**Background**

Riders on city bikes, exercise bikes and prams often have nowhere on the frame for a drink. We want a bottle cage mount that holds a cycling bottle upright on the handlebar, within reach of one hand. The buyer fits it at home.

**Goals**

- Hold standard cycling bottles of 73 mm diameter, give or take 1 mm. They have a rounded base edge, and a groove 3 mm deep and about 15 mm wide, centred 125 mm above the base. A full bottle weighs 0.75 kg.
- Let the bottle go in from above and come out one-handed, with a pull of at most 40 N beyond its weight.
- Carry the full bottle through 5 g jolts, downward or sideways, without bending permanently or turning on the bar.
- Let the user set the bottle upright whatever the slope of the bike.

**Constraints**

- Volume: 100,000 a year.
- Cost: at most 3.00 euros each, assembled and ready to pack.
- Mass: at most 110 g without the bottle.
- Handlebar: round metal bar of 25.4 mm diameter, with 40 mm of straight bar free. Grips and levers stay on during fitting.
- Tool: the 4 mm hex key that most riders own.
- Environment: outdoors all year, with rain, sweat, road salt, sunlight and constant road shake. Fastenings must not work loose.
- Finish: black. No exposed ends or sharp edges, since hands pass close by.

---

**What the bottle and the bar demand**

A 5 g jolt on 0.75 kg is 0.75 × 9.81 × 5 = 37 N. The bottle's axis ends up 66 mm ahead of the bar's, so a downward jolt tries to turn the mount with 37 N × 66 mm = 2.4 N m. A sideways jolt twists the cage about its rear legs, 38 mm from the bottle's axis, with 1.4 N m.

**1. A sprung basket of aluminium rod**

The basket is bent from solid 5 mm 6061 rod, finished in T6. Steel of the same bending stiffness would be 3.8 mm thick. The two rods would then weigh about 58 g instead of 35 g, and the mount about 115 g, over the limit. Steel would also rust wherever the paint chips.

The cage rod runs down one rear leg, forward along a floor arm, up a front leg, round the front as a band, and back the same way. The circle between the rear sleeves and the band is 70.6 mm, so a 73 mm bottle pushes the band out by 2.5 mm. The front legs and floor arms are the spring. I estimate 4.2 N/mm, which gives about 10 N on the bottle. The front legs stand clear of a 74 mm bottle by 0.6 mm, so only the band touches it in front.

In a downward jolt each floor arm takes 18.4 N at 38 mm, or 0.7 N m. Over the rod's section modulus of 12.3 mm³ that is 57 MPa, and 113 MPa if one arm takes everything. The band's push adds to it: with a 74 mm bottle, 15 N at 91 mm above the arms gives each 0.7 N m, or another 56 MPa. Yield is at least 240 MPa.

**2. A separate top loop for the groove**

An inverted U leans 7 degrees toward the bottle, and its crown sits in the groove. It reaches 0.7 mm past the groove's floor, so the bottle does not rattle. The loop is much stiffer than the band. When the bottle is pulled up, it tips forward and the band gives way.

One closed loop of rod would save a piece, but it cannot be threaded into closed sleeves. Two lengths can: the cage rod enters 30 mm from below and the loop 15 mm from above, with 2 mm between their ends. All four cut ends are then hidden.

**3. Staked sleeves instead of welds**

The sleeve plate is a hollow 6063-T6 extrusion, 47 mm long, with two 5.3 mm bores 28 mm apart. Welding would need four joints per basket and would soften the metal beside each one. Six stakes, struck from behind in one press stroke, cost less. Each is 6 × 3 mm and dents the rod 0.7 mm.

The rod must be softer than the sleeve when it is struck. In T4 it yields at about 145 MPa, against 214 MPa for the sleeve, so the rod dents and swells to fill the bore. A fully aged rod would stay round while the sleeve wall thinned. The basket is therefore aged after staking.

**4. A web set back behind the bottle**

Two M5 screws, 15 mm apart, hold the plate to the clamp and stop it turning. Their heads are 5 mm high. On a web in line with the sleeves' centres they would stand more than 4 mm into the bottle. The 1.7 mm web therefore sits behind the sleeves, joined by 45 degree wings, and the heads clear the bottle by 1.1 mm.

**5. Two jaws and an open hook**

A one-piece split ring would have to spread by a bar's width to pass over the bar with the grips on. Two halves avoid that. A hinge pin between them would carry the load, but it adds a part, cross holes in both halves and a pressing operation. Instead, a tongue on the jaw slides sideways under a hook on the body. Both shapes come free with the extrusion, which serves the cost target. The price is room: two 16 mm halves side by side need 32 mm of bar during fitting, and 40 mm is free.

The bores have teeth along the bar, at 1.5 mm pitch and 0.5 mm deep. The bar can be gripped at any angle, so the user sets the bottle upright before tightening.

**6. The hook sets the torque**

The 4 mm key fits an M5 socket cap screw, so all three screws are M5. At 2 N m and a torque factor of 0.2, the pinch screw pulls 2 / (0.2 × 0.005) = 2 kN. It acts 19.5 mm below the bar's axis and the hook about 17.8 mm from it, so the hook carries 2.2 kN.

The hook's roof is 7 mm thick and 16 mm wide. The load acts about 6 mm below its middle: 13 N m over 131 mm³ gives 100 MPa, plus 20 MPa of direct pull. The roots have 1.5 mm radii, but I estimate local peaks there close to the 240 MPa yield. The pinch screw is therefore limited to 2 N m. The lip and tongue are undercut by 8 degrees, so the pull draws them together.

Grip at a friction of 0.2 is 0.2 × 2 × 4.2 kN × 12.7 mm = 21 N m, against the 2.4 N m needed.

**7. A gap that proves the bar is gripped**

With no bar in it, the shut bore is 1.2 mm too small. On the bar the jaw stands square and the lugs stay 1.2 mm apart, so the screw's force goes into the bar and not from lug to lug. The pinch screw still has 6.3 mm of thread engaged.

**Making 100,000 a year**

- **Cage rod and top loop:** 6061-T4 wire, bent on a CNC wire former. Apart from the band and the loop's 13 mm crown, all bends share one 10 mm centre-line radius. The band is pressed to 6 × 3.5 mm, which keeps the round rod's area.
- **Sleeve plate:** extruded, sawn, drilled in a jig and tumbled. It needs one section throughout, and 0.3 mm of play round the rods for bending scatter.
- **Clamp body and jaw:** two 6061-T6 extrusions with teeth, hook and tongue in the section, cut to 16 mm, drilled, tumbled and painted black. The body is tapped, and its threads are masked.
- **Bought:** two M5 × 10 and one M5 × 12 socket cap screws, steel plated in black zinc-nickel, with nylon locking patches against road shake.

**Putting it together**

1. Slide the bare plate onto the soft cage rod's legs, and the top loop into the plate from above.
2. Set both depths against stops and strike all six stakes.
3. Age the basket for 8 h at 175 °C, then paint it as one.
4. Slide the jaw's tongue into the body's hook from the side.
5. Run in the pinch screw.
6. Lay the plate on the body's pad and tighten both plate screws to 3 N m.

**Check against the brief**

The model below does not yet have the stronger clamp and bottle strap called for here, and cannot be released without both.

| Target | Verdict |
|---|---|
| Bottles of 72 to 74 mm | Met: the band moves 1.4 to 3.5 mm, and the front legs stay clear |
| Pull of at most 40 N | To be tested wet and dry, with the strap off; estimated at 12 to 25 N for a 73 mm bottle. A 74 mm one pushes the band 1 mm further and needs more, so the test must include it, and also putting the bottle in from above with one hand |
| 5 g jolt, no permanent bend | Rod met downward, at about 170 MPa at worst, with the band's push included, and 210 MPa inside the 10 mm heel bend, against 240 MPa. Sideways the rod's stress is still to be worked out, and the stakes are to be tested: if one leg takes all the twist, each of its two stakes must hold 0.7 N m, and I estimate 1.2 N m at the softest. Bottle staying in when the bar drops at 5 g: missed, see the weak spots |
| No turning on the bar | Met by calculation: 21 N m against 2.4 N m |
| Bottle set upright | Met: the clamp grips at any angle |
| 3.00 euros | Not costed; prices are needed before release, strap included. Served by the extruded hook, the single staking stroke and one screw thread |
| 110 g | Met: rods 35, plate 11, clamp halves 35 and screws 11, about 92 g as drawn. The strap and the thicker clamp are not in that sum and must share the other 18 g |
| 25.4 mm bar, 40 mm free, grips on | Met for the clamp: 32 mm used in fitting. Open for the basket: ahead of the bar it is over 80 mm wide, and where levers stand on the intended bikes must still be measured |
| 4 mm key | Met on all three screws |
| Weather and shake | To be tested; the screws, though in zinc-nickel, are the first to suffer from salt |
| Black finish, no exposed ends or sharp edges | Black: met; the screws are bought in black zinc-nickel, at some extra cost, since plain zinc would leave all three silver. Rod ends: met, all hidden. Sharp edges: to be tested after tumbling |

**Weak spots: two to cure, one to work out, one outside the brief**

- A slippery bottle may be held by only 12 N. A full one then lifts if the bar drops away at about (12 + 7.4) / 0.75 = 26 m/s², or 2.6 g. A rubber strap over the bottle's cap must be added, able to hold 0.75 × 5 × 9.81 − 7.4 = 29 N by itself and flicked off by the thumb of the hand that takes the bottle. Its anchors and stretch still have to be worked out from the height of the bottles, which the brief does not give. Stiffening the band alone would take a grippy bottle from 25 N to about 60 N.
- Above 2 N m the hook's roots yield locally, and a careless user can exceed that. At 4 N m the roof itself reaches 240 MPa, and the mount can drop off in front of the wheel. Roof, tongue and lugs must be thickened to outlast the hardest turn a hand gives the 4 mm key, still to be measured; this uses some of the 18 g to spare.
- Extrusion scatter may shrink the lug gap to about 0.4 mm. Paint and the bar's own scatter come on top, so these tolerances must be added up, and the jaw's lug cut back if the gap can close.
- Thinner bars need a packing strip, which is not supplied. Bottles of 70 mm or less stand loose.

design.py (build123d, millimetres) builds the pieces and their assembly, and ends with product, the parts list, where each made piece names the folder of its shop programs. Its other words: bodies: what moves as one, the first standing still; joins: how the copies of a body hold; joints: a tree, each at 0 in the pose drawn; after: joints that move first; holds_by: the pair that keeps a setting, or hand, or load; stops: copies that meet at the end of a range; order: each copy with the way it comes from, and how far; show: about six seconds of the product at work; stands: false if it is held, hung or bolted down; mounted: what a wall, door or bench holds; set: formed after fitting; comes_out: pulls right out; carries: the load of its use; yearly: how many are made in a year; spec: the ratings, loads, sizes and flows of such a product; turn: leaves its place by turning.

FILE: design.py
"""Bottle cage with handlebar clamp. x runs from the rear legs toward the bottle, y along the handlebar."""
from math import acos, atan2, cos, degrees, hypot, radians, sin, tan

from build123d import *


# Cage rod, along its centre line. The band springs 2.5 mm onto a standard 73 mm bottle; the stiff front legs clear it.
rod_d, bend_r = 5, 10
leg_y = 14
heel_z = 5
toe_x, toe_y, toe_z = 72.5, 27, 2
elbow_x, elbow_y, elbow_z = 49, 40, 76.5
band_rise, band_turn_in, band_lead = 38, 24, 10
band_t, band_w, band_edge_r, band_blend = 3.5, 6, 1.25, 8
bottle_load = 37  # newtons: a full 0.75 kg bottle in a 5 g jolt

# Top loop, a second length of the same rod. It leans into the groove at the bottle's neck.
loop_r, loop_z, lean_z, lean = 13, 133, 112, 7

# Sleeve plate
plate_z, plate_h = 28, 47
sleeve_bore, sleeve_wall = 5.3, 1.2
web_x, web_t, web_w, wing_angle = -6.5, 1.7, 19, 45
rod_in, loop_in = 30, 15  # cage rod and top loop reach this far into the sleeves, from below and from above
stake_l, stake_w, stake_depth, stake_taper = 6, 3, 0.7, 30  # a flat punch drives the sleeve's back into the still soft rod
stake_pitch, swell_l = 15, 4  # two stakes in each leg of the cage rod, one in each leg of the loop

# Socket cap screws, ISO 4762 M5 x 0.8. The plate screws are tightened to 3 N m, the pinch screw to 2 N m at most.
screw_d, screw_pitch, screw_clear, screw_chamfer = 5, 0.8, 5.5, 0.5
head_d, head_h, key_af, key_depth = 8.5, 5, 4, 2.75
cup_d, cup_depth = 3, 0.6  # hollow that thread rolling leaves in the tip
screws_z, screw_spacing = 54, 15
plate_screw_l, pinch_screw_l = 10, 12

# Clamp, about the axis of a standard 25.4 mm handlebar, the one size that it fits
bar_d, bar_x, bar_z = 25.4, -28.5, 55.5
clamp_w, edge_r, root_r = 16, 0.4, 1.5
teeth, tooth_h = 52, 0.5
squeeze = 1.2  # play in the hook, and what the shut bore lacks: on the bar the jaw stands square, this far off the lug
dome_x, dome_z, dome_r, dome_blend = -3.5, 14.5, 12, 7
pad_h, pad_blend = 25, 3  # the pad lies flat behind the web
split_x, hook_z, hook_w, hook_depth = 0, 19.5, 6.5, 4
hook_rake, beak_z, roof_play = 8, 19, 1.2  # lip and tongue are undercut, so that the pull draws them together
neck_z, shoulder_x, shoulder_z = 14, -13.5, 16
jaw_r, jaw_blend = 17, 7
lug_x, lug_z, lug_r, lug_tip_r = 2, -26.5, 2.5, 1
body_lug_t, jaw_lug_t, pinch_z = 7, 8, -19.5
seat_d, seat_depth = 9.5, 3.5  # counterbore for the pinch screw's head
jaw_swing, jaw_slide, out_turns = 9, 18, 20
hook_load = 2200  # newtons on the lip, with the pinch screw at 2 N m

sleeve_top = plate_z + plate_h
pad_x, pad_z = web_x - bar_x, screws_z - bar_z
front_x, back_x = lug_x + body_lug_t, lug_x - jaw_lug_t
seat_x = back_x + seat_depth
lip_z, tongue_z = hook_z - hook_depth, hook_z - roof_play
stake_x = stake_depth - rod_d / 2
stake_zs = [plate_z + plate_h / 2 + i * stake_pitch for i in (-1, 0, 1)]
screw_offsets = (screw_spacing / 2, -screw_spacing / 2)


def other_side(point):
    return Vector(point.X, -point.Y, point.Z)


def corners(sketch, *points):
    return [sketch.vertices().sort_by_distance(Vector(p))[0] for p in points]


def stakes(tip_x):
    """Three tapered ridges along the back of each leg, from their tips at tip_x rearward."""
    with BuildPart() as ridges:
        with BuildSketch(Plane.YZ.offset(tip_x)):
            with Locations([(y, z) for y in (-leg_y, leg_y) for z in stake_zs]):
                SlotOverall(stake_l, stake_w, rotation=90)
        extrude(amount=-sleeve_wall, taper=-stake_taper)
    return ridges.part


def hairpin(side):
    """Centre line of a U: one leg, bent at its corners, and the bow across to the other leg."""
    with BuildLine() as leg:
        FilletPolyline(side, radius=bend_r)
    with BuildLine() as bow:
        TangentArc(side[-1], other_side(side[-1]), tangent=side[-1] - side[-2])
    return leg.wire(), bow.edge()


def rod_lines():
    """Rear leg, floor arm and front leg of one side, and the band's arc."""
    ahead = Vector(cos(radians(band_rise)), 0, sin(radians(band_rise)))
    lead = ahead * cos(radians(band_turn_in)) - Vector(0, sin(radians(band_turn_in)), 0)
    elbow = Vector(elbow_x, elbow_y, elbow_z)
    return hairpin([Vector(0, leg_y, plate_z + rod_in), Vector(0, leg_y, heel_z), Vector(toe_x, toe_y, toe_z),
                    elbow, elbow + lead * band_lead])


def loop_lines():
    """One leg of the top loop, and its crown's arc."""
    up = Vector(sin(radians(lean)), 0, cos(radians(lean)))
    knee = Vector(0, loop_r, lean_z)
    return hairpin([Vector(0, leg_y, sleeve_top - loop_in), Vector(0, leg_y, sleeve_top + rod_d), knee,
                    knee + up * ((loop_z - lean_z) / up.Z - loop_r)])


def round_rod(path, staked_at=()):
    """Rod along a path. Each stake dents it, and swells it until it fills the sleeve's bore."""
    dents = stakes(stake_x)
    with BuildPart() as rod:
        with BuildSketch(Plane(path @ 0, z_dir=path % 0)):
            Circle(rod_d / 2)
        sweep(path=path)
        if staked_at:
            with Locations([(0, leg_y, z) for z in staked_at]):
                Cylinder(sleeve_bore / 2, swell_l)
            add(dents, mode=Mode.SUBTRACT)
    return rod.part


def band_section(band, at, flat):
    with BuildSketch(Plane(band @ at, x_dir=band @ at - band.arc_center, z_dir=band % at)) as section:
        if flat:
            RectangleRounded(band_t, band_w, band_edge_r)
        else:
            Circle(rod_d / 2)
    return section.sketch.face()


def make_cage_rod(formed=True):
    """The basket: one length of round rod, with its band pressed flat and its legs dented by the stakes."""
    leg, band = rod_lines()
    blend = band_blend / band.length
    sections = [band_section(band, at, formed and 0 < at < 1) for at in (0, blend, 1 - blend, 1)]
    side = round_rod(leg, stake_zs[:2] if formed else ())
    with BuildPart() as rod:
        add(side)
        mirror(about=Plane.XZ)
        sweep(sections[:2], band.trim(0, blend), multisection=True)
        sweep(sections[1], band.trim(blend, 1 - blend))
        sweep(sections[2:], band.trim(1 - blend, 1), multisection=True)
    return rod.part


def make_top_loop(staked=True):
    leg, crown = loop_lines()
    side, bow = round_rod(leg, stake_zs[2:] if staked else ()), round_rod(crown)
    with BuildPart() as loop:
        add(side)
        mirror(about=Plane.XZ)
        add(bow)
    return loop.part


def plate_profile():
    """Web, wings and two closed sleeves."""
    knee_y, slope = web_w / 2 - web_t * tan(radians(wing_angle / 2)), tan(radians(wing_angle))
    with BuildSketch() as profile:
        Polygon((web_x, 0), (web_x + web_t, 0), (web_x + web_t, knee_y), (web_x + web_t + (leg_y - knee_y) * slope, leg_y),
                (web_x + (leg_y - web_w / 2) * slope, leg_y), (web_x, web_w / 2), align=None)
        with Locations((0, leg_y)):
            Circle(sleeve_bore / 2 + sleeve_wall)
            Circle(sleeve_bore / 2, mode=Mode.SUBTRACT)
        mirror(about=Plane.XZ)
        fillet(profile.face().outer_wire().vertices().filter_by(lambda corner: corner.X < 0), edge_r)
    return profile.sketch


def make_sleeve_plate(staked=True):
    profile = Plane.XY.offset(plate_z) * plate_profile()
    ridges, dents = stakes(stake_x), stakes(stake_x - sleeve_wall)
    with BuildPart() as plate:
        extrude(profile, plate_h, dir=(0, 0, 1))
        with Locations(Plane.YZ), Locations([(0, screws_z + z) for z in screw_offsets]):
            Hole(screw_clear / 2)
        if staked:
            add(ridges)
            add(dents, mode=Mode.SUBTRACT)
    return plate.part


def lip_x(z):
    """The undercut face of the hook's lip, at height z."""
    return split_x - hook_w - (z - lip_z) * tan(radians(hook_rake))


def toothed_bore(centre_x):
    """Teeth along the bar, with their tips on the bar's diameter."""
    tips_and_roots = [Vector(bar_d / 2 + tooth_h * (i % 2), 0).rotate(Axis.Z, i * 180 / teeth) for i in range(2 * teeth)]
    with BuildSketch() as bore, Locations((centre_x, 0)):
        Polygon(tips_and_roots, align=None)
    return bore.sketch


def body_profile():
    """Dome with its hook, pad for the plate, and lug."""
    top, bottom = pad_z + pad_h / 2, pad_z - pad_h / 2
    hook = [(split_x, hook_z), (lip_x(hook_z), hook_z), (lip_x(lip_z), lip_z), (-jaw_r, beak_z)]
    bore = toothed_bore(0)
    with BuildSketch() as s:
        with Locations((dome_x, dome_z)):
            Circle(dome_r)
        Polygon((lug_x, lug_z), (front_x, lug_z), (front_x, bottom), (pad_x, bottom), (pad_x, top), (lug_x, top), align=None)
        fillet(corners(s, (dome_x + dome_r, top)), dome_blend)
        Polygon((split_x, 0), *hook, (-jaw_r, 0), align=None, mode=Mode.SUBTRACT)
        add(bore, mode=Mode.SUBTRACT)
        fillet(corners(s, (front_x, bottom)), pad_blend)
        fillet(corners(s, (front_x, lug_z)), lug_r)
        fillet(corners(s, (lug_x, lug_z)), lug_tip_r)
        fillet(corners(s, *hook[:2]), root_r)
        fillet(corners(s, *hook[2:], (pad_x, top), (pad_x, bottom)), edge_r)
    return s.sketch


def make_clamp_body():
    profile = Plane.XZ * body_profile()
    with BuildPart() as body:
        extrude(profile, clamp_w / 2, both=True)
        with Locations(Plane.YZ.offset(pad_x)):
            with Locations([(0, pad_z + z) for z in screw_offsets]):  # tapped through into the bore
                Hole(screw_d / 2, pad_x)
            with Locations((0, pinch_z)):
                Hole(screw_d / 2, pad_x)
    return body.part


def jaw_profile():
    """Half ring with the tongue on top and the lug below."""
    reach = shoulder_x - squeeze
    touch = atan2(shoulder_z, reach) + acos(jaw_r / hypot(reach, shoulder_z))
    tongue = [(split_x, tongue_z), *((lip_x(z) + squeeze, z) for z in (tongue_z, neck_z)), (shoulder_x, shoulder_z)]
    bore = toothed_bore(squeeze)
    with BuildSketch() as s:
        with BuildLine():
            ring = CenterArc((squeeze, 0), jaw_r, degrees(touch), 360 - degrees(acos((back_x - squeeze) / jaw_r) + touch))
            Polyline(ring @ 1, (back_x, lug_z), (lug_x, lug_z), (lug_x, 0), (split_x, 0), *tongue, ring @ 0)
        make_face()
        add(bore, mode=Mode.SUBTRACT)
        fillet(corners(s, ring @ 1), jaw_blend)
        fillet(corners(s, (back_x, lug_z)), lug_r)
        fillet(corners(s, (lug_x, lug_z)), lug_tip_r)
        fillet(corners(s, *tongue[::2]), root_r)
        fillet(corners(s, *tongue[1::2]), edge_r)
    return s.sketch


def make_clamp_jaw():
    profile = Plane.XZ * jaw_profile()
    with BuildPart() as jaw:
        extrude(profile, clamp_w / 2, both=True)
        with Locations(Plane.ZY.offset(-back_x)), Locations((pinch_z, 0)):
            CounterBoreHole(screw_clear / 2, seat_d / 2, seat_depth)
    return jaw.part


def make_screw(length):
    with BuildPart() as screw:
        Cylinder(head_d / 2, head_h, align=(Align.CENTER, Align.CENTER, Align.MIN))
        Cylinder(screw_d / 2, length, align=(Align.CENTER, Align.CENTER, Align.MAX))
        ends = screw.edges().group_by(Axis.Z)
        chamfer(ends[0] + ends[-1], screw_chamfer)
        with BuildSketch(Plane.XY.offset(head_h)):
            RegularPolygon(key_af / 2, 6, major_radius=False)
        extrude(amount=-key_depth, mode=Mode.SUBTRACT)
        with Locations((0, 0, -length)):
            Cone(cup_d / 2, 0, cup_depth, align=(Align.CENTER, Align.CENTER, Align.MIN), mode=Mode.SUBTRACT)
    return screw.part


if __name__ == "__main__":
    clamp = Location((bar_x, 0, bar_z))
    plate_screw = make_screw(plate_screw_l)
    assembly = Compound(children=[
        Location() * make_cage_rod(),  # Cage rod-1
        Location() * make_top_loop(),  # Top loop-1
        Location() * make_sleeve_plate(),  # Sleeve plate-1
        clamp * make_clamp_body(),  # Clamp body-1
        clamp * make_clamp_jaw(),  # Clamp jaw-1
        *[Location((web_x + web_t, 0, screws_z + z), (0, 90, 0)) * plate_screw for z in screw_offsets],  # Plate screw
        clamp * Location((seat_x, 0, pinch_z), (0, -90, 0)) * make_screw(pinch_screw_l),  # Pinch screw-1
    ])

product = {
    "name": "Bottle cage with handlebar clamp",
    "yearly": 100000,
    "pieces": {
        # Both rods are bought as 6061-T4, formed, and staked while they are softer than the sleeves.
        # The basket is then aged to T6 (8 h at 175 C) and painted as one
        "Cage rod": {"folder": "cage_rod", "material": "aluminium 6061-T6", "finish": "black paint", "set": True},
        "Top loop": {"folder": "top_loop", "material": "aluminium 6061-T6", "finish": "black paint", "set": True},
        "Sleeve plate": {"folder": "sleeve_plate", "material": "aluminium 6063-T6", "finish": "black paint", "set": True},
        "Clamp body": {"folder": "clamp_body", "material": "aluminium 6061-T6", "finish": "black paint"},
        "Clamp jaw": {"folder": "clamp_jaw", "material": "aluminium 6061-T6", "finish": "black paint"},
        # All three screws are bought in black zinc-nickel, with a nylon locking patch on the thread (DIN 267-28)
        # against road shake
        "Plate screw": {"bought": f"ISO4762 M{screw_d}x{plate_screw_l}", "finish": "black steel"},
        "Pinch screw": {"bought": f"ISO4762 M{screw_d}x{pinch_screw_l}", "finish": "black steel"},
    },
    "bodies": {"cage": ["Clamp body-1"], "jaw": ["Clamp jaw-1"], "screw": ["Pinch screw-1"]},
    "joins": [["Sleeve plate-1", "Cage rod-1", "stake"], ["Sleeve plate-1", "Top loop-1", "stake"]],
    "joints": [
        {"name": "pinch", "type": "screw", "on": "cage", "moves": "screw", "at": [bar_x, 0, bar_z + pinch_z],
         "axis": [-1, 0, 0], "pitch": screw_pitch, "range": [0, 360 * out_turns], "comes_out": True},
        # With the screw out, a hand swings the jaw and slides it off the hook to take the bar. In use the tongue
        # pulls on the hook's lip and the screw holds the jaw on the bar
        {"name": "hook", "type": "turn-slide", "on": "cage", "moves": "jaw",
         "at": [bar_x + split_x - root_r, 0, bar_z + tongue_z - root_r],
         "axis": [0, 1, 0], "range": {"turn": [0, jaw_swing], "slide": [-jaw_slide, jaw_slide]},
         "after": {"pinch": 360 * out_turns}, "comes_out": True, "holds_by": "hand"},
    ],
    "stops": [
        {"joint": "pinch", "at": 0, "between": ["Pinch screw-1", "Clamp jaw-1"]},
        {"joint": "hook.turn", "at": 0, "between": ["Clamp jaw-1", "Clamp body-1"]},
        {"joint": "hook.turn", "at": jaw_swing, "between": ["Clamp jaw-1", "Clamp body-1"]},
    ],
    "order": [
        {"put": ["Clamp body-1"]},
        {"put": ["Clamp jaw-1"], "from": [0, -1, 0], "travel": 20},
        {"put": ["Pinch screw-1"], "from": [-1, 0, 0], "travel": 20},
        {"group": "basket", "steps": [
            {"put": ["Cage rod-1"]},
            {"put": ["Sleeve plate-1"], "from": [0, 0, 1], "travel": rod_in + 5},
            {"put": ["Top loop-1"], "from": [0, 0, 1], "travel": loop_in + 5}]},
        {"put": ["@basket"], "from": [1, 0, 0], "travel": 20},
        {"put": ["Plate screw-1", "Plate screw-2"], "from": [1, 0, 0], "travel": 20},
    ],
    "show": [
        {"move": {"pinch": 360 * out_turns}, "seconds": 1.5},
        {"move": {"hook.turn": jaw_swing}, "seconds": 0.6},
        {"move": {"hook.slide": -jaw_slide}, "seconds": 0.9},
        {"move": {"hook.slide": 0}, "seconds": 0.9},
        {"move": {"hook.turn": 0}, "seconds": 0.6},
        {"move": {"pinch": 0}, "seconds": 1.5},
    ],
    "stands": False,
    "mounted": ["Clamp body-1"],  # the handlebar holds body and jaw, which squeeze it between them
    "carries": [{"on": ["Cage rod-1"], "newtons": bottle_load}],
    "spec": {"loads": [
        {"on": "Cage rod-1", "newtons": bottle_load, "way": [0, 0, -1],
         "at": [toe_x / 2, (leg_y + toe_y) / 2, (heel_z + toe_z + rod_d) / 2]},
        {"on": "Cage rod-1", "newtons": bottle_load, "way": [0, 1, 0],
         "at": [(toe_x + elbow_x) / 2, (toe_y + elbow_y) / 2, (toe_z + elbow_z) / 2]},
        {"on": "Clamp body-1", "newtons": hook_load, "way": [-1, 0, 0],
         "at": [bar_x + lip_x((lip_z + tongue_z) / 2), 0, bar_z + (lip_z + tongue_z) / 2]}]},
}
